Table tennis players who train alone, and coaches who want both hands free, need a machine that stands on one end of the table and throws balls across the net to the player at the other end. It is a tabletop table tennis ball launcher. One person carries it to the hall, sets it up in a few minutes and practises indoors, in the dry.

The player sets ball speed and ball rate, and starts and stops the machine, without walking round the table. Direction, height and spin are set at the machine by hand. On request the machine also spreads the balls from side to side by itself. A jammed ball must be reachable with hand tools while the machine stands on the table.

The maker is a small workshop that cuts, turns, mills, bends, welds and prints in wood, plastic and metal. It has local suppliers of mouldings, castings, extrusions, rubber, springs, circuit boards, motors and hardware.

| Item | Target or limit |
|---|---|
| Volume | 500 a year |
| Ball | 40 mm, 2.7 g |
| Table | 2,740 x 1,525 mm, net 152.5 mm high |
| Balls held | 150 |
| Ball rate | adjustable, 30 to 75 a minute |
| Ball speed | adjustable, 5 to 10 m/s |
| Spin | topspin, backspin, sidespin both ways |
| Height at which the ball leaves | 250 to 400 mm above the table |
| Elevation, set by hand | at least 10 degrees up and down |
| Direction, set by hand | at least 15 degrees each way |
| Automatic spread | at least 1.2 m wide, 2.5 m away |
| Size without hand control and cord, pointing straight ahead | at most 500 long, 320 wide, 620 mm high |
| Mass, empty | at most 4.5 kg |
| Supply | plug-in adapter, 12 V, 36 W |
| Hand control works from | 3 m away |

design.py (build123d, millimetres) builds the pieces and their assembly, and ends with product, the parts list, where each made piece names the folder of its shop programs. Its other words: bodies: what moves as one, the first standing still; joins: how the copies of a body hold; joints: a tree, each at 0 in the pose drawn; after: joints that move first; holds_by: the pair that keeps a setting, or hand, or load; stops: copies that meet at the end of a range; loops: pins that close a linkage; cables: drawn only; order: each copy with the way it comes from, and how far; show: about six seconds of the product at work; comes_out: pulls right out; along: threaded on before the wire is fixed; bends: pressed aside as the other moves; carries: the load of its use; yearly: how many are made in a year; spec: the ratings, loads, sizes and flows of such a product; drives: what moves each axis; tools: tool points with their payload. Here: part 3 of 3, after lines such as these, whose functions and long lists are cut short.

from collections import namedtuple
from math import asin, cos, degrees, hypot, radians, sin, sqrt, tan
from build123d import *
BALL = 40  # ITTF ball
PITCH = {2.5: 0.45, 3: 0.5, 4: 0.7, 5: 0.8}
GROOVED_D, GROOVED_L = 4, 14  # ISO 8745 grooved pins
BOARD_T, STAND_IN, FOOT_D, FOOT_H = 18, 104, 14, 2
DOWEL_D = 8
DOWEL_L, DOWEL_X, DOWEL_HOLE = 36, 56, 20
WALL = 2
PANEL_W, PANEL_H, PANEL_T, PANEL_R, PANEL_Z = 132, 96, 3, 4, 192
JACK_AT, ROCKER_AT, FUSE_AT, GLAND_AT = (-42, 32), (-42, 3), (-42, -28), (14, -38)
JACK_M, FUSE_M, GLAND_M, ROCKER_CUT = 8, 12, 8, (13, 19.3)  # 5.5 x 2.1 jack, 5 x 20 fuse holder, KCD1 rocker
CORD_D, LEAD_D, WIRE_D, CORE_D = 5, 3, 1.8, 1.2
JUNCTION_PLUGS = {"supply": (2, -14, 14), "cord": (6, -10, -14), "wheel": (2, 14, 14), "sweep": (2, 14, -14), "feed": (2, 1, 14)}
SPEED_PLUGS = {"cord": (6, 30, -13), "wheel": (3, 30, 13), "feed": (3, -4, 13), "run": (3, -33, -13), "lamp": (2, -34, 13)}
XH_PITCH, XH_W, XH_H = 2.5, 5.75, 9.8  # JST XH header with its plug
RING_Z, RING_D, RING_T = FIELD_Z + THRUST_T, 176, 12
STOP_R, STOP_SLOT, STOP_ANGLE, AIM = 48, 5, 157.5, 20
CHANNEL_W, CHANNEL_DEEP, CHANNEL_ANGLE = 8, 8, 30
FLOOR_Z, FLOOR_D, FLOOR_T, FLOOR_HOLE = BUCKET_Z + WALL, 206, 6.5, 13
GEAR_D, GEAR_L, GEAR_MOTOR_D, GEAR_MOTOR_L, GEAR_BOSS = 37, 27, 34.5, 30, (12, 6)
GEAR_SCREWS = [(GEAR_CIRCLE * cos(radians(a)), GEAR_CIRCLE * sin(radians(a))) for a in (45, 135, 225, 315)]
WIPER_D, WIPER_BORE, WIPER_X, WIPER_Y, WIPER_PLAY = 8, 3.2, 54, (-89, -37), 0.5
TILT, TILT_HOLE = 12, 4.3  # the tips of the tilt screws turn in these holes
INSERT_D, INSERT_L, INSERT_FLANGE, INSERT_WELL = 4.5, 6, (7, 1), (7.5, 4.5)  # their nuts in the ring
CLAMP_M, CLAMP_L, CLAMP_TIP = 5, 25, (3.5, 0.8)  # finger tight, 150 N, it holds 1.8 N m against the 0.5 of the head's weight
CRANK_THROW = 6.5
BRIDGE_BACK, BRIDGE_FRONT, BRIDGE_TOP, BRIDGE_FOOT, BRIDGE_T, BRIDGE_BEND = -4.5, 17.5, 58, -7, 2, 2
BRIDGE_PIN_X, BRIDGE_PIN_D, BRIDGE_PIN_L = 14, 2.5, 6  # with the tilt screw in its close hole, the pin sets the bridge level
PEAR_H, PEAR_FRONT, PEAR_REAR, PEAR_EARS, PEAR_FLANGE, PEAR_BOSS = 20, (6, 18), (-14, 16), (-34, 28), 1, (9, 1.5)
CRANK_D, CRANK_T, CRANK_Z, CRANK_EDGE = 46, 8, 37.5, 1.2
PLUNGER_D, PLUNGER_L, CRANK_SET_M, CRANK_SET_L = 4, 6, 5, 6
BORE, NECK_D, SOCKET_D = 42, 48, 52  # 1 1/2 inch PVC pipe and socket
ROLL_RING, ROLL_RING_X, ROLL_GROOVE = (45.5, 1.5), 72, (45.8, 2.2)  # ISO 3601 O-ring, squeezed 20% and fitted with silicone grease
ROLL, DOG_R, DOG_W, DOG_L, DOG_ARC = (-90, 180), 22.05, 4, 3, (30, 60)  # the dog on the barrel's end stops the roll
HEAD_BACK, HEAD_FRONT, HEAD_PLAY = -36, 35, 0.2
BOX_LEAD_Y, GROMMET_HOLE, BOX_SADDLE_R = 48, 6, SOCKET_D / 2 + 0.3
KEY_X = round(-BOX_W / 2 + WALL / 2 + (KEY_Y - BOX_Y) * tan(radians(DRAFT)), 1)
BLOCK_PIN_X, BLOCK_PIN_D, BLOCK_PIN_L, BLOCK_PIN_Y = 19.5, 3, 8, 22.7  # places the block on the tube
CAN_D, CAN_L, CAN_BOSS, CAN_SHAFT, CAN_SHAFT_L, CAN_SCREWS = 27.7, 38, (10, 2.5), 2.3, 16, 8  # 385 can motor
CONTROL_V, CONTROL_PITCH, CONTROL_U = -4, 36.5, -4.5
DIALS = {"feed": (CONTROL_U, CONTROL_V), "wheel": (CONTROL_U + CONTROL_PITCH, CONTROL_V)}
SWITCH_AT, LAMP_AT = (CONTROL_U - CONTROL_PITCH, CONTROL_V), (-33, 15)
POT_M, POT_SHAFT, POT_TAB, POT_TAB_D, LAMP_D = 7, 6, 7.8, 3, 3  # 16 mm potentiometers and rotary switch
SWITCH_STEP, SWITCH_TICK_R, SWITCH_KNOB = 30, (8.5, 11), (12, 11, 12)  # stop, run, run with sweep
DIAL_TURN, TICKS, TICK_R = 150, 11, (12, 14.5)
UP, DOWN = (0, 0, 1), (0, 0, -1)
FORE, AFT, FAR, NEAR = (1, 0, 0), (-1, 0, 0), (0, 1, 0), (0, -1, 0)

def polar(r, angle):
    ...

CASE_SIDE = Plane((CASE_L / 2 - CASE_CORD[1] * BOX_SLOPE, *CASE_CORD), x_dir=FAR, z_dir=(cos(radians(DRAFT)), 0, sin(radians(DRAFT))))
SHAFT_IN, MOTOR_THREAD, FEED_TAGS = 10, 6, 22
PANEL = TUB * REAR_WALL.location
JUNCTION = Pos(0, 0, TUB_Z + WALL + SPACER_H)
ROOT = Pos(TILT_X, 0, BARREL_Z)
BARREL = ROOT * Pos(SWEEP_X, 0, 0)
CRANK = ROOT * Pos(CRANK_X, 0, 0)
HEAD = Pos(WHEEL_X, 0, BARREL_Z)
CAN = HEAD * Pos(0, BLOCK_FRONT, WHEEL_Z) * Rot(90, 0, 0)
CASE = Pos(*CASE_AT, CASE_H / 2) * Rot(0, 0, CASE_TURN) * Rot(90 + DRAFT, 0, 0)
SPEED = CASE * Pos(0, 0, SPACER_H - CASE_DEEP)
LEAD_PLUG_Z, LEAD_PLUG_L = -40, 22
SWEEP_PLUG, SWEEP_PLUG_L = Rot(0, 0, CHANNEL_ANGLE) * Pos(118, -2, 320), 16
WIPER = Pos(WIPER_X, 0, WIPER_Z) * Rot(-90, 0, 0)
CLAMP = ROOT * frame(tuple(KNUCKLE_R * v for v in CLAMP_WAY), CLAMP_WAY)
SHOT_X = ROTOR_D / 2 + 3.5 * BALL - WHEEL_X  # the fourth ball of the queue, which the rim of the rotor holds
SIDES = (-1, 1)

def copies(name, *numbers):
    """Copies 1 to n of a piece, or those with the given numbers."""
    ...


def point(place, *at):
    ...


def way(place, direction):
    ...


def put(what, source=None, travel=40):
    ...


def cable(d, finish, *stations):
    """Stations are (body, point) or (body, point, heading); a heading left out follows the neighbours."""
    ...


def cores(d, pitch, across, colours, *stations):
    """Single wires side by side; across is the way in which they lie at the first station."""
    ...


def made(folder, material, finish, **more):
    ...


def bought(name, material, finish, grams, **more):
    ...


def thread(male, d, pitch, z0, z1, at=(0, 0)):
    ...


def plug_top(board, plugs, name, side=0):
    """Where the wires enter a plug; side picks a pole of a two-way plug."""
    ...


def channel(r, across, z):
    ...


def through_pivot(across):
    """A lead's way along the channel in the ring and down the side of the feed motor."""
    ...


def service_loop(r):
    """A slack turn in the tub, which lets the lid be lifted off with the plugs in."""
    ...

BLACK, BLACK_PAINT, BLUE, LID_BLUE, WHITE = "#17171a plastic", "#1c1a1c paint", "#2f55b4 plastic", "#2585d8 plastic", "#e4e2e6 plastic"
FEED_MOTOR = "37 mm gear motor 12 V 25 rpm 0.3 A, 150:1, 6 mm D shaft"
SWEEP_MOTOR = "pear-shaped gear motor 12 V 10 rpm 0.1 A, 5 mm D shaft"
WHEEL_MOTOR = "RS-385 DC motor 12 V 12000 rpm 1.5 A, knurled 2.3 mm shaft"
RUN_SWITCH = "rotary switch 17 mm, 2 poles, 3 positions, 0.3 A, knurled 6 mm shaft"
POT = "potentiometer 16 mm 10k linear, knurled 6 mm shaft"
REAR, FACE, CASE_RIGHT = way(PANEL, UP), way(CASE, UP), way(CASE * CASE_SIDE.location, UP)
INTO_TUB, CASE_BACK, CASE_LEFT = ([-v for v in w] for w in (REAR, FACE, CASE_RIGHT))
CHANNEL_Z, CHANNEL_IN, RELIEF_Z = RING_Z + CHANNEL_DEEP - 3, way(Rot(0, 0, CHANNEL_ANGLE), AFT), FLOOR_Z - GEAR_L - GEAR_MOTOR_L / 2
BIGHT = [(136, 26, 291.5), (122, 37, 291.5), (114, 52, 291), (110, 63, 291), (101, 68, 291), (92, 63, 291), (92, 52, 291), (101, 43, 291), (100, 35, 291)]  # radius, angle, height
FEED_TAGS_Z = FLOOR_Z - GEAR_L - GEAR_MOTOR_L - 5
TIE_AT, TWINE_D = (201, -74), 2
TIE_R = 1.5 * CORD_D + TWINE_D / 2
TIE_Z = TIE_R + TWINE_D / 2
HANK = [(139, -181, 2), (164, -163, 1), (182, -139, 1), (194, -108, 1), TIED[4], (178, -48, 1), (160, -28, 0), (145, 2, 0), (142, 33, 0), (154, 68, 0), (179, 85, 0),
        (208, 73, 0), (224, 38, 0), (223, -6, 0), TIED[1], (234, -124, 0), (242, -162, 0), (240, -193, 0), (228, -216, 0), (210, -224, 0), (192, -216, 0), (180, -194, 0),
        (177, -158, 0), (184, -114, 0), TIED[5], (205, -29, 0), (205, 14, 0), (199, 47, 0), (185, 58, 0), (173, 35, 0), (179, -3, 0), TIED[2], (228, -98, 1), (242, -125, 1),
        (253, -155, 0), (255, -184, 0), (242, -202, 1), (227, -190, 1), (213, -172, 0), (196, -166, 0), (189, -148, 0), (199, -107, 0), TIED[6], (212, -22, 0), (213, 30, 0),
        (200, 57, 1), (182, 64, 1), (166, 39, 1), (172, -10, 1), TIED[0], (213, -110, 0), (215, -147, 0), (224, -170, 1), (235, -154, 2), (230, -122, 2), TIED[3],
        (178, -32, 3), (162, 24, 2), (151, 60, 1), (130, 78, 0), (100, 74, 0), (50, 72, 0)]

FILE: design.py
# The rest of its 3.7 m, which reach round a 2.74 m table, lies coiled under the stand
SPARE_CORD = [(round(x), round(y + 10), k / 8) for k, (x, y) in enumerate(polar(60, 90 + 45 * k) for k in range(25))]
CLAMP_OPEN, CLAMP_OUT = 180, 1800
SET_BY_HAND = {"aim": 0, "elevation": 4, "spin roll": 0}  # for play: straight ahead, a little up, topspin

product = {
    "name": "Table tennis ball launcher",
    "yearly": 500,
    "pieces": {
        "Leg": made("leg", "plywood", BLACK_PAINT),
        "Cheek": made("cheek", "plywood", BLACK_PAINT),
        "Shelf": made("shelf", "plywood", BLACK_PAINT),
        "Cross bar": made("cross_bar", "beech", BLACK_PAINT),
        "Tub": made("tub", "PP", BLUE),
        "Lid": made("lid", "PP", LID_BLUE),
        "Deck": made("deck", "plywood", "plywood"),
        "Rear panel": made("rear_panel", "acrylic", "#e8962a plastic"),
        "Junction board": made("junction_board", "FR4", "green plastic"),
        "Thrust washer": made("thrust_washer", "acetal (POM)", BLACK),
        "Ring": made("ring", "plywood", BLACK_PAINT),
        "Pivot sleeve": made("pivot_sleeve", "PVC", "grey plastic"),
        "Friction felt": made("friction_felt", "felt", "grey felt"),
        "Retainer": made("retainer", "aluminium 5052-H32", "aluminium"),
        "Bucket": made("bucket", "PP", WHITE),
        "Floor plate": made("floor_plate", "plywood", "plywood"),
        "Rotor hub": made("rotor_hub", "aluminium 6061-T6", "aluminium"),
        "Rotor": made("rotor", "acetal (POM)", "white plastic"),
        "Stirrer": made("stirrer", "stainless spring steel 301", "stainless steel"),
        "Feed pipe": made("feed_pipe", "PVC", BLACK),
        "Hood": made("hood", "stainless spring steel 301", "stainless steel", flexible=True),
        "Collar": made("collar", "aluminium 6061-T6", BLACK_PAINT),
        "Pivot strap": made("pivot_strap", "structural steel S355", BLACK_PAINT),
        "Pivot pin": made("pivot_pin", "free-cutting steel 11SMnPb30", "blackened steel"),
        "Bridge": made("bridge", "structural steel S355", BLACK_PAINT),
        "Crank disc": made("crank_disc", "acetal (POM)", BLACK),
        "Barrel": made("barrel", "PVC", BLACK),
        "Tiller": made("tiller", "PVC", BLACK),
        "Head tube": made("head_tube", "PVC", BLACK),
        "Pad": made("pad", "rubber NR", "red rubber"),
        "Motor block": made("motor_block", "PVC", BLACK),
        "Motor plate": made("motor_plate", "structural steel S355", BLACK_PAINT),
        "Retaining leaf": made("retaining_leaf", "stainless spring steel 301", "stainless steel", flexible=True),
        "Wheel hub": made("wheel_hub", "PA6", "#ecd9cd plastic"),
        "Tread": made("tread", "rubber NR", "#d9cfc9 rubber"),
        "Motor box": made("motor_box", "ABS", BLACK),
        "Wheel cover": made("wheel_cover", "ABS", BLACK),
        "Control case": made("control_case", "ABS", "#26282d plastic"),
        "Control back": made("control_back", "ABS", "#26282d plastic"),
        "Faceplate": made("faceplate", "aluminium 5052-H32", "#e3e3ea anodised aluminium"),
        "Speed board": made("speed_board", "FR4", "green plastic"),
        "Aim spring": made("aim_spring", "spring steel", "steel"),
        "Wiper roller": made("wiper_roller", "acetal (POM)", "white plastic"),
        "Crank spring": made("crank_spring", "spring steel", "steel"),
        "Pad sponge": made("pad_sponge", "foam", "orange foam"),

        "Feed motor": bought(FEED_MOTOR, "steel", "zinc steel", 185, threads=[thread(False, 3, 0.5, 0, -MOTOR_THREAD, p) for p in GEAR_SCREWS]),
        "Feed motor shaft": bought(FEED_MOTOR, "steel", "steel", 7),
        "Sweep motor": bought(SWEEP_MOTOR, "steel", BLACK_PAINT, 52),
        "Sweep motor shaft": bought(SWEEP_MOTOR, "steel", "steel", 4),
        "Wheel motor": bought(WHEEL_MOTOR, "steel", "zinc steel", 68, threads=[thread(False, 2.5, 0.45, 0, -4, (s * CAN_SCREWS, 0)) for s in SIDES]),
        "Wheel motor shaft": bought(WHEEL_MOTOR, "steel", "steel", 1),
        "Potentiometer": bought(POT, "steel", "zinc steel", 6, threads=[thread(True, POT_M, 0.75, 0, 7)]),
        "Potentiometer shaft": bought(POT, "aluminium", "aluminium", 1.5),
        "Knob": bought("push-on knob 20 mm for a knurled 6 mm shaft", "ABS", "#2b2a33 plastic", 4),
        "Run switch": bought(RUN_SWITCH, "steel", "zinc steel", 7, threads=[thread(True, POT_M, 0.75, 0, 7)]),
        "Run switch shaft": bought(RUN_SWITCH, "aluminium", "aluminium", 1.5),
        "Switch knob": bought("push-on knob 12 mm for a knurled 6 mm shaft", "ABS", "#2b2a33 plastic", 1.2),
        "Lamp": {"bought": "LED 3", "finish": "#5a1418 plastic"},
        "Power jack": {"bought": "JACK 5.5x2.1", "finish": BLACK},
        "Power switch": {"bought": "SWITCH rocker", "finish": "#6d1420 plastic"},
        "Fuse holder": bought("panel fuse holder 5 x 20 with 3 A slow fuse", "bakelite", BLACK, 8, threads=[thread(True, FUSE_M, 1, 0, -10)]),
        "Cord grip": bought("cable gland M8 with bend guard, for 5 mm cord", "PA6", BLACK, 2, threads=[thread(True, GLAND_M, 1, 0, -8)]),
        "Grommet": bought("grommet 3 x 6 for a 2 mm wall", "rubber", "black rubber", 0.3),
        "Lead plug": bought("in-line keyed plug and socket, 2 way, 3 A", "PVC", BLACK, 2),
        "Sweep plug": bought("miniature in-line keyed plug and socket, 2 way, 1 A", "PVC", BLACK, 0.6),
        **{f"Plug {n} way": bought(f"JST XH header and keyed plug, {n} way, 3 A", "PA6", "white plastic", 0.2 * n) for n in (2, 3, 6)},
        "Ball": bought("table tennis ball 40 mm", "ABS", "#f59a23 plastic", 2.7, prop=True),
        "Dowel": bought(f"fluted beech dowel {DOWEL_D} x {DOWEL_L}", "beech", "beech", 1.3),
        "Foot pad": {"bought": f"FOOT {FOOT_D}x{FOOT_H}"},
        "Spacer": bought("nylon spacer 3.2 x 6 x 5", "PA6", "white plastic", 0.1),
        "Elevation clamp": bought(f"knurled thumb screw M{CLAMP_M} x {CLAMP_L} with nylon tip", "steel", "blackened steel", 7,
                                  threads=[thread(True, CLAMP_M, PITCH[CLAMP_M], CLAMP_TIP[1], CLAMP_L)]),
        "Pipe insert": bought("flanged, knurled brass insert M3 for wood", "brass", "brass", 0.7, threads=[thread(False, 3, PITCH[3], -INSERT_FLANGE[1], INSERT_L)]),
        "Bridge pin": {"bought": f"ISO2338 {BRIDGE_PIN_D}x{BRIDGE_PIN_L}"},
        "Block pin": {"bought": f"ISO2338 {BLOCK_PIN_D}x{BLOCK_PIN_L}"},
        "Crank plunger": {"bought": f"ISO2338 {PLUNGER_D}x{PLUNGER_L}"},
        "Roll friction ring": {"bought": f"ORING {ROLL_RING[0]}x{ROLL_RING[1]}"},
        **{name: bought(f"half-length grooved pin ISO 8745 {GROOVED_D} x {GROOVED_L}", "steel", "steel", 1.4) for name in ("Aim stop pin", "Crank pin")},
        "Nut M3": {"bought": "ISO4032 M3"},
        "Nut M4": {"bought": "ISO4032 M4"},
        **{f"Panel nut M{d}": bought(f"panel nut M{d} x {pitch}", "brass", "nickel", 1, threads=[thread(False, d, pitch, 0, h)]) for d, pitch, h in ((7, 0.75, 2), (8, 1, 2.5), (12, 1, 2.5))},
        "Tub washer": {"bought": "ISO7089 M4"},
        **{name: {"bought": "ISO7089 M3"} for name in ("Panel washer", "Spring washer", "Plate washer")},
        **{name: {"bought": size} for name, size in {
            "Tub screw": "ISO7045 M4x20", "Board screw": "TAPPING 2.9x16", "Panel screw": "ISO7045 M3x10", "Deck screw": "TAPPING 2.9x9.5",
            "Lid screw": "TAPPING 2.9x25", "Sleeve screw": "TAPPING 3.5x22", "Retainer screw": "ISO7045 M3x20", "Floor screw": "WOOD 3.5x16", "Feed motor screw": "ISO10642 M3x10",
            "Hub set screw": "ISO4026 M4x8", "Rotor screw": "ISO7045 M3x10", "Pipe screw": "ISO7045 M3x12", "Hood screw": "ISO7045 M3x6",
            "Crank set screw": "ISO4026 M5x6", "Leaf screw": "TAPPING 2.9x9.5", "Wheel motor screw": "ISO7045 M2.5x5", "Plate screw": "ISO7045 M3x10",
            "Wiper axle": "ISO4762 M3x60", "Wiper nut": "ISO10511 M3", "Case screw": "TAPPING 2.9x13", "Speed board screw": "ISO7045 M3x12"}.items()},
        **{name: {"bought": size, "finish": "blackened steel"} for name, size in {
            "Tilt screw": "ISO7045 M4x12", "Tilt washer": "ISO7089 M4", "Strap screw": "ISO7045 M3x5", "Pin screw": "ISO7045 M3x10", "Bridge screw": "ISO7045 M3x5",
            "Sweep motor screw": "ISO7045 M3x8", "Lock nut": "ISO10511 M3", "Box screw": "TAPPING 2.9x9.5", "Cover screw": "TAPPING 2.9x13"}.items()},
    },
    "bodies": {
        "base": ["Leg-1"],
        "hopper": ["Bucket-1", "Ring-1", "Pivot sleeve-1", "Retainer-1", "Friction felt-1", *copies("Retainer screw", 3), "Floor plate-1", *copies("Floor screw", 4), "Feed motor-1",
                   *copies("Feed motor screw", 4), "Feed pipe-1", *copies("Pipe screw", 2), "Hood-1", *copies("Hood screw", 2), *copies("Pipe insert", 2),
                   *copies("Sleeve screw", 3), *copies("Aim spring", 3), *copies("Spring washer", 3), "Wiper axle-1", "Wiper nut-1", "Sweep plug-1"],
        "wiper roller": ["Wiper roller-1"],
        "clamp screw": ["Elevation clamp-1"],
        "rotor": ["Feed motor shaft-1", "Rotor hub-1", "Rotor-1", "Stirrer-1", *copies("Hub set screw", 2), *copies("Rotor screw", 3)],
        "collar": ["Collar-1", *copies("Bridge pin", 2), *copies("Pivot strap", 2), *copies("Strap screw", 4), *copies("Pivot pin", 2), *copies("Pin screw", 2), "Bridge-1",
                   *copies("Bridge screw", 2), *copies("Tilt screw", 2), *copies("Tilt washer", 2), "Sweep motor-1", *copies("Sweep motor screw", 2), *copies("Lock nut", 2)],
        "crank": ["Sweep motor shaft-1", "Crank disc-1", "Crank plunger-1", "Crank spring-1", "Crank set screw-1", "Crank pin-1"],
        "barrel": ["Barrel-1", "Tiller-1", "Roll friction ring-1"],
        "head": ["Head tube-1", "Pad-1", "Pad sponge-1", "Block pin-1", "Motor block-1", "Retaining leaf-1", *copies("Leaf screw", 2), "Motor plate-1", "Wheel motor-1", *copies("Wheel motor screw", 2),
                 *copies("Plate washer", 2), *copies("Plate screw", 2), "Motor box-1", *copies("Box screw", 3), "Wheel cover-1", *copies("Cover screw", 2), "Grommet-1", "Lead plug-1"],
        "wheel": ["Wheel motor shaft-1", "Wheel hub-1", "Tread-1"],
        "ball": ["Ball-1"],
        "feed knob": ["Potentiometer shaft-1", "Knob-1"],
        "wheel knob": ["Potentiometer shaft-2", "Knob-2"],
        "switch knob": ["Run switch shaft-1", "Switch knob-1"],
    },
    "joins": [
        *[[f"Dowel-{k}", other, "glue"] for k in (1, 2) for other in (f"Leg-{k}", "Cross bar-1")],
        *[[f"Dowel-{k + 2}", f"{board}-{(k + 1) // 2}", "glue"] for k in (1, 2, 3, 4) for board in ("Leg", "Cheek")],
        *[["Shelf-1", f"{board}-{k}", "glue"] for k in (1, 2) for board in ("Leg", "Cheek")],
        *[[f"Foot pad-{k}", f"Leg-{(k + 1) // 2}", "glue"] for k in (1, 2, 3, 4)],
        ["Power switch-1", "Rear panel-1", "snap"], ["Aim stop pin-1", "Deck-1", "press"], ["Friction felt-1", "Retainer-1", "glue"],
        ["Crank pin-1", "Crank disc-1", "press"], ["Tiller-1", "Barrel-1", "glue"],
        *[[f"Pipe insert-{k}", "Ring-1", "press"] for k in (1, 2)], *[[f"Bridge pin-{k}", "Collar-1", "press"] for k in (1, 2)],
        ["Pad-1", "Pad sponge-1", "glue"], ["Pad sponge-1", "Head tube-1", "glue"], ["Block pin-1", "Head tube-1", "press"], ["Motor block-1", "Head tube-1", "glue"],
        ["Tread-1", "Wheel hub-1", "glue"], ["Wheel hub-1", "Wheel motor shaft-1", "press"], ["Switch knob-1", "Run switch shaft-1", "press"],
        ["Lamp-1", "Control case-1", "glue"], *[[f"Knob-{k}", f"Potentiometer shaft-{k}", "press"] for k in (1, 2)],
        *[[plug, "Junction board-1", "solder"] for plug in [*copies("Plug 2 way", 4), "Plug 6 way-1"]],
        *[[plug, "Speed board-1", "solder"] for plug in ["Plug 2 way-5", *copies("Plug 3 way", 3), "Plug 6 way-2"]],
    ],
    "joints": [
        {"name": "aim", "type": "hinge", "on": "base", "moves": "hopper", "at": [0, 0, RING_Z], "axis": UP, "range": [-AIM, AIM], "holds_by": ["Friction felt-1", "Deck-1"]},
        {"name": "feed", "type": "hinge", "on": "hopper", "moves": "rotor", "at": [0, 0, FLOOR_Z], "axis": UP},
        {"name": "elevation", "type": "hinge", "on": "hopper", "moves": "collar", "at": point(ROOT, 0, 0, 0), "axis": NEAR, "range": [-TILT, TILT],
         "holds_by": ["Elevation clamp-1", "Feed pipe-1"], "after": {"elevation clamp": CLAMP_OPEN}},
        {"name": "elevation clamp", "type": "screw", "on": "collar", "moves": "clamp screw", "at": point(CLAMP, 0, 0, 0), "axis": way(CLAMP, UP), "pitch": PITCH[CLAMP_M],
         "range": [0, CLAMP_OUT], "comes_out": True},
        {"name": "wiper", "type": "hinge", "on": "hopper", "moves": "wiper roller", "at": point(WIPER, 0, 0, sum(WIPER_Y) / 2), "axis": FAR},
        {"name": "sweep crank", "type": "hinge", "on": "collar", "moves": "crank", "at": point(CRANK, 0, 0, BRIDGE_TOP), "axis": UP},
        {"name": "sweep", "type": "hinge", "on": "collar", "moves": "barrel", "at": point(BARREL, 0, 0, 0), "axis": UP},
        {"name": "spin roll", "type": "hinge", "on": "barrel", "moves": "head", "at": point(HEAD, KEY_X, 0, 0), "axis": FORE, "range": list(ROLL),
         "holds_by": ["Roll friction ring-1", "Head tube-1"]},
        {"name": "wheel", "type": "hinge", "on": "head", "moves": "wheel", "at": point(CAN, 0, 0, 0), "axis": NEAR},
        {"name": "shot", "type": "slide", "on": "head", "moves": "ball", "at": point(HEAD, SHOT_X, 0, (BALL - BORE) / 2), "axis": FORE, "range": [0, 250], "comes_out": True, "holds_by": "load"},
        *[{"name": f"{name} dial", "type": "hinge", "on": "base", "moves": f"{name} knob", "at": point(CASE, *p, 0), "axis": CASE_BACK, "range": [-DIAL_TURN, DIAL_TURN],
           "holds_by": [f"Potentiometer shaft-{k}", f"Potentiometer-{k}"]} for k, (name, p) in enumerate(DIALS.items(), 1)],
        {"name": "run switch", "type": "hinge", "on": "base", "moves": "switch knob", "at": point(CASE, *SWITCH_AT, 0), "axis": CASE_BACK, "range": [0, 2 * SWITCH_STEP],
         "holds_by": ["Run switch shaft-1", "Run switch-1"]},
    ],
    "loops": [{"between": ["barrel", "crank"], "at": point(CRANK, -CRANK_THROW, 0, CRANK_Z - 3), "axis": UP, "type": "slot", "along": FORE}],
    "stops": [*[{"joint": "aim", "at": s * AIM, "between": ["Retainer-1", "Aim stop pin-1"]} for s in SIDES],
              *[{"joint": "elevation", "at": s * TILT, "between": ["Collar-1", "Feed pipe-1"]} for s in SIDES],
              {"joint": "elevation clamp", "at": 0, "between": ["Elevation clamp-1", "Feed pipe-1"]},
              *[{"joint": "spin roll", "at": at, "between": ["Head tube-1", "Barrel-1"]} for at in ROLL]],
    "bends": [["Retaining leaf-1", "Ball-1"], ["Pad-1", "Ball-1"]],
    "drives": [
        {"joint": "feed", "by": ["Feed motor-1", "Feed motor shaft-1"], "rated": 0.5, "peak": 1.5, "speed": 150},
        {"joint": "sweep crank", "by": ["Sweep motor-1", "Sweep motor shaft-1"], "rated": 0.15, "peak": 0.3, "speed": 60},
        {"joint": "wheel", "by": ["Wheel motor-1", "Wheel motor shaft-1"], "rated": 0.011, "peak": 0.013, "speed": 61200},  # peak at the 1.8 A limit of its driver
    ],
    "tools": [{"on": "Head tube-1", "at": point(HEAD, HEAD_FRONT, 0, 0), "payload_kg": 0.003}],
    # One rail: 12 V, 3 A from a plug-in adapter, through the jack, the 3 A fuse, the power switch (it cuts everything) and a polarity MOSFET on the junction board.
    # The six-core cord (0.34 mm2) takes +12 V and ground to the speed board, and brings back the common plus, two motor returns and the sweep's plus.
    # The run switch on the control box is the player's stop: stop, run, run with sweep. At stop, the gates and the sweep motor have no supply.
    # Wheel motor, 0.4 A in play: 20 kHz MOSFET stage, set by the right dial from nought, with a soft start and a limit of 1.8 A; a 0.75 A PTC fuse
    #   opens on a stall. Lead with an in-line plug, through the hollow pivot.
    # Feed motor, 0.3 A, 0.9 A stalled: the second stage, set by the middle dial from nought, starts a second or more after the wheel; a 0.3 A PTC fuse
    #   opens on a jam. The stage reads the speed from the back-EMF and raises the voltage when the pile slows the motor.
    #   Two wires with a slack turn, down to the junction board.
    # Sweep motor, 0.1 A, which its slipping crank keeps from stalling: the run switch; thin lead with an in-line plug, through the hollow pivot.
    # The most that they draw together is 2.3 A, as the wheel runs up, or 2.9 A if the feed jams just then. No encoders, brakes or sensors.
    "cables": [
        cable(LEAD_D, "black rubber",  # knotted above the grommet
              ("head", point(CAN, 10, 0, -CAN_L - 4.5), DOWN), ("head", point(HEAD, 0, BOX_LEAD_Y, -18), DOWN), ("head", point(HEAD, 0, BOX_LEAD_Y, LEAD_PLUG_Z), DOWN)),
        cable(LEAD_D, "black rubber",  # the bight under the bucket's heel pays out for the roll
              ("head", point(HEAD, 0, BOX_LEAD_Y, LEAD_PLUG_Z - LEAD_PLUG_L), DOWN), ("barrel", (243, 52, 250), AFT), ("collar", (180, 52, 266)),
              *[("hopper", (*(round(v, 1) for v in polar(r, a)), z)) for r, a, z in BIGHT],
              *through_pivot(2), *service_loop(50), ("base", plug_top(JUNCTION, JUNCTION_PLUGS, "wheel"), DOWN)),
        *cores(CORE_D, CORE_D, UP, ("black", "black"),
               ("collar", point(CRANK, 4, 17, BRIDGE_TOP + PEAR_H - 3), (-0.6, 0.8, 0)), ("collar", point(CRANK, -26, 26, BRIDGE_TOP + 13)), ("collar", point(ROOT, -2, 42, 62)),
               ("hopper", (111, 56, 372)), ("hopper", point(SWEEP_PLUG, 0, 0, SWEEP_PLUG_L), DOWN)),
        *cores(CORE_D, CORE_D, way(SWEEP_PLUG, FAR), ("black", "black"),
               ("hopper", point(SWEEP_PLUG, 0, 0, 0), DOWN), ("hopper", channel(116, -2, 302)), ("hopper", channel(104, -2, CHANNEL_Z + 1), CHANNEL_IN),
               *through_pivot(-2), *service_loop(43), ("base", plug_top(JUNCTION, JUNCTION_PLUGS, "sweep"), DOWN)),

        *[cable(WIRE_D, f"{colour} rubber", ("hopper", (s * FEED_TAGS / 2, 0, FEED_TAGS_Z), DOWN), *service_loop(35 - 2 * s), ("base", plug_top(JUNCTION, JUNCTION_PLUGS, "feed", s), DOWN))
          for s, colour in zip(SIDES, ("red", "black"))],
        cable(1, "black twine",  # ties the two leads of the head to the feed motor, which relieves their plugs
              *[("hopper", point(Rot(0, 0, CHANNEL_ANGLE + a), GEAR_MOTOR_D / 2 + 0.7 + LEAD_D * (a % 360 == 0), 0, RELIEF_Z + a / 360)) for a in range(-180, 541, 30)]),
        cable(WIRE_D, "red rubber", ("base", point(PANEL, *JACK_AT, -10), INTO_TUB), ("base", point(PANEL, -52, 2, -42)), ("base", point(PANEL, FUSE_AT[0] - 2, FUSE_AT[1], -21), REAR)),
        cable(WIRE_D, "red rubber", ("base", point(PANEL, FUSE_AT[0] + 2, FUSE_AT[1], -21), INTO_TUB), ("base", point(PANEL, -40, -14, -34)),
              ("base", point(PANEL, ROCKER_AT[0], ROCKER_AT[1] - 3.5, -14), REAR)),
        cable(WIRE_D, "red rubber", ("base", point(PANEL, ROCKER_AT[0], ROCKER_AT[1] + 3.5, -14), INTO_TUB), ("base", (-45, 30, 175)),
              ("base", plug_top(JUNCTION, JUNCTION_PLUGS, "supply", -1), DOWN)),
        cable(WIRE_D, "black rubber", ("base", point(PANEL, JACK_AT[0] + 2, JACK_AT[1], -10), INTO_TUB), ("base", (-38, 34, 195)),
              ("base", plug_top(JUNCTION, JUNCTION_PLUGS, "supply", 1), DOWN)),
        cable(CORD_D, "#9a9ea4 rubber",
              ("base", plug_top(SPEED, SPEED_PLUGS, "cord"), FACE), *[("base", point(CASE, *p)) for p in ((16, -14, -19), (-8, -11, -22), (-8, 7, -27), (22, 4, -28))],
              ("base", point(CASE * CASE_SIDE.location, 0, 0, -9), CASE_RIGHT),
              ("base", point(CASE * CASE_SIDE.location, 0, 0, 15), CASE_RIGHT),
              *[("base", (x, y, CORD_D * (layer + 0.5))) for x, y, layer in HANK + SPARE_CORD],
              ("base", (-60, 58, 20)), ("base", (-104, 36, 48)), ("base", (-118, 30, 110)), ("base", (-128, 22, 146)), ("base", (-143, 2, 152), NEAR),
              ("base", point(PANEL, *GLAND_AT, PANEL_T + 15), INTO_TUB), ("base", point(PANEL, *GLAND_AT, -20), INTO_TUB), ("base", (-35, -14, 150)),
              ("base", plug_top(JUNCTION, JUNCTION_PLUGS, "cord"), DOWN)),
        *[wire for name, colours, at, slack in (  # with slack to open the back
            ("feed", ("red", "yellow", "black"), (DIALS["feed"][0], CONTROL_V + 12, -WALL - 2.6), (14, 12, -18)),
            ("wheel", ("red", "yellow", "black"), (DIALS["wheel"][0], CONTROL_V + 12, -WALL - 2.6), (50, 10, -18)),
            ("run", ("red", "orange", "blue"), (SWITCH_AT[0], CONTROL_V + 12, -WALL - 2.6), (-24, 2, -22)), ("lamp", ("red", "black"), (*LAMP_AT, -WALL - 5), (-52, 8, -20)))
          for wire in cores(CORE_D, XH_PITCH, CASE_RIGHT, colours, ("base", point(CASE, *at), CASE_BACK), ("base", point(CASE, *slack)),
                            ("base", plug_top(SPEED, SPEED_PLUGS, name), CASE_BACK))],
        cable(TWINE_D, "black twine", *[("base", point(Pos(*TIE_AT, TIE_Z), polar(TIE_R, a)[0], a / 360 * TWINE_D - TWINE_D, polar(TIE_R, a)[1])) for a in range(0, 721, 60)]),
    ],
    # Set screws, the retainer screws, and the screws of the collar and of the wheel motor go in with thread locker
    # The two leads of the head are laid in the ring's channel and tied before the thrust washer closes it; their sockets hang outside
    "order": [
        put("Leg-1"), put("Dowel-1", NEAR), put("Cross bar-1", FAR), put("Leg-2", FAR), put("Dowel-2", FAR), put(copies("Foot pad", 4), DOWN, 5),
        put(copies("Dowel", 3, 4, 5, 6), UP), put("Shelf-1", UP), put(copies("Cheek", 2), UP),
        put("Tub-1", UP, 80), put(copies("Tub washer", 4), UP, 220), put(copies("Tub screw", 4), UP, 220),
        put(copies("Tub washer", 5, 6, 7, 8), DOWN, 15), put(copies("Nut M4", 4), DOWN, 15), put(copies("Spacer", 4), UP, 220),
        {"group": "junction", "steps": [put("Junction board-1"), put([*copies("Plug 2 way", 4), "Plug 6 way-1"], UP)]},
        put("@junction", UP, 220), put(copies("Board screw", 4), UP, 220),
        {"group": "panel", "steps": [put("Rear panel-1"), put(["Power jack-1", "Power switch-1", "Fuse holder-1", "Cord grip-1"], REAR),
                                     put([*copies("Panel nut M8", 2), "Panel nut M12-1"], INTO_TUB)]},
        put("@panel", REAR), put(copies("Panel screw", 4), REAR), put(copies("Panel washer", 4), INTO_TUB, 20), put(copies("Nut M3", 4), INTO_TUB, 20),

        {"group": "lid", "steps": [put("Deck-1"), put("Aim stop pin-1", UP), put("Lid-1", UP), put(copies("Deck screw", 4), UP)]},
        {"group": "feeder", "steps": [put("Floor plate-1"), put(["Feed motor-1", "Feed motor shaft-1"], DOWN), put(copies("Feed motor screw", 4), UP),
                                      put("Rotor hub-1", UP), put("Hub set screw-1", FORE)]},
        {"group": "retainer", "steps": [put("Retainer-1"), put("Friction felt-1", UP)]},
        {"group": "hood", "steps": [put("Hood-1"), put("Wiper roller-1", DOWN), put("Wiper axle-1", NEAR, 70), put("Wiper nut-1", FAR, 10)]},
        {"group": "hopper", "steps": [
            put("Ring-1"), put(copies("Pipe insert", 2), DOWN), put("Bucket-1", UP), put("@feeder", UP, 330), put(copies("Floor screw", 4), UP, 280), put("Sweep plug-1", DOWN),
            put("Pivot sleeve-1", DOWN, 70), put(copies("Sleeve screw", 3), DOWN), put("Thrust washer-1", DOWN, 70), put("@lid", DOWN, 70), put("@retainer", DOWN, 70),
            put(copies("Aim spring", 3), DOWN), put(copies("Spring washer", 3), DOWN), put(copies("Retainer screw", 3), DOWN)]},
        put("@hopper", UP, 80), put("Lid screw-1", NEAR), put("Lid screw-2", FAR),
        put("Rotor-1", UP, 260), put(copies("Rotor screw", 3), UP, 260), put("Feed pipe-1", FORE, 80), put(copies("Pipe screw", 2), UP, 280),
        put("@hood", UP, 220), put(copies("Hood screw", 2), UP, 220), put("Stirrer-1", FORE, 18), put("Hub set screw-2", UP, 200),

        {"group": "wheel drive", "steps": [put("Motor plate-1"), put(["Wheel motor-1", "Wheel motor shaft-1"], FAR), put(copies("Wheel motor screw", 2), NEAR),
                                           {"group": "wheel", "steps": [put("Wheel hub-1"), put("Tread-1", NEAR)]}, put("@wheel", NEAR)]},
        {"group": "motor box", "steps": [put("Motor box-1"), put("Grommet-1", DOWN), put("Lead plug-1", DOWN)]},
        {"group": "head", "steps": [put("Head tube-1"), put("Pad sponge-1", UP, 60), put("Pad-1", UP, 60), put("Block pin-1", FAR), put("Motor block-1", FAR),
                                    put("Retaining leaf-1", FAR), put(copies("Leaf screw", 2), FAR),
                                    put("@wheel drive", UP, 60), put(copies("Plate washer", 2), FAR, 60), put(copies("Plate screw", 2), FAR, 60)]},
        {"group": "barrel", "steps": [
            put("Barrel-1"), put("Roll friction ring-1", FORE), put("@head", FORE),
            put("@motor box", FAR, 80), put(copies("Box screw", 1, 3), AFT), put("Box screw-2", FORE),
            put("Wheel cover-1", UP, 60), put("Cover screw-1", AFT), put("Cover screw-2", FORE), put("Tiller-1", UP), put("Ball-1", AFT, 120)]},
        {"group": "sweep drive", "steps": [
            put("Bridge-1"), put(["Sweep motor-1", "Sweep motor shaft-1"], UP), put(copies("Sweep motor screw", 2), UP), put(copies("Lock nut", 2), DOWN),
            {"group": "crank", "steps": [put("Crank disc-1"), put("Crank pin-1", UP)]}, put("@crank", DOWN),
            put("Crank plunger-1", FAR), put("Crank spring-1", FAR), put("Crank set screw-1", FAR)]},
        {"group": "collar", "steps": [
            put("Collar-1"), put("@barrel", FORE), put("Pivot pin-1", DOWN), put("Pivot pin-2", UP), put("Pivot strap-1", DOWN), put("Pivot strap-2", UP),
            put([*copies("Strap screw", 2), "Pin screw-1"], DOWN), put([*copies("Strap screw", 3, 4), "Pin screw-2"], UP),
            put("@sweep drive", UP, 80), put("Bridge pin-1", NEAR), put("Bridge pin-2", FAR)]},
        put("@collar", FORE), put("Tilt washer-1", NEAR), put("Tilt washer-2", FAR), put("Tilt screw-1", NEAR), put("Tilt screw-2", FAR),
        put("Bridge screw-1", NEAR), put("Bridge screw-2", FAR), put("Elevation clamp-1", way(CLAMP, UP), 15),

        {"group": "speed board", "steps": [put("Speed board-1"), put(["Plug 2 way-5", *copies("Plug 3 way", 3), "Plug 6 way-2"], FACE)]},
        {"group": "control back", "steps": [put("Control back-1"), put(copies("Speed board screw", 4), CASE_BACK), put(copies("Spacer", 5, 6, 7, 8), FACE),
                                            put("@speed board", FACE), put(copies("Nut M3", 5, 6, 7, 8), FACE)]},
        {"group": "control box", "steps": [
            put("Control case-1"), put("Faceplate-1", FACE), *[put([f"Potentiometer-{k}", f"Potentiometer shaft-{k}"], CASE_BACK, 75) for k in (1, 2)],
            put(["Run switch-1", "Run switch shaft-1"], CASE_BACK, 75), put(copies("Panel nut M7", 3), FACE), put([*copies("Knob", 2), "Switch knob-1"], FACE),
            put("Lamp-1", CASE_BACK, 60),
            put("Cord grip-2", CASE_RIGHT), put("Panel nut M8-3", CASE_LEFT, 12), put("@control back", CASE_BACK), put(copies("Case screw", 4), CASE_BACK)]},
        put("@control box", UP),
    ],
    "show": [
        {"move": {"elevation clamp": CLAMP_OPEN}, "seconds": 0.3},
        {"move": {"elevation": 10, "aim": 12, "spin roll": 180}, "seconds": 1},
        {"move": {**SET_BY_HAND, "wheel dial": 110, "feed dial": 20}, "seconds": 0.8},
        {"move": {**SET_BY_HAND, "elevation clamp": 0, "run switch": 2 * SWITCH_STEP, "wheel": 720}, "seconds": 0.5},
        {"move": {**SET_BY_HAND, "feed": 350, "sweep crank": 240, "wheel": 6480}, "seconds": 4, "steady": True},
        {"move": {**SET_BY_HAND, "feed": 420, "sweep crank": 288, "wheel": 7630, "shot": 250}, "seconds": 0.8, "steady": True},
    ],
    "carries": [{"on": ["Rotor-1"], "newtons": 4}],  # 150 balls
    "spec": {"grams": 3900, "volts": 12, "watts": 36},  # the mass is an estimate; the watts are the adapter's
}
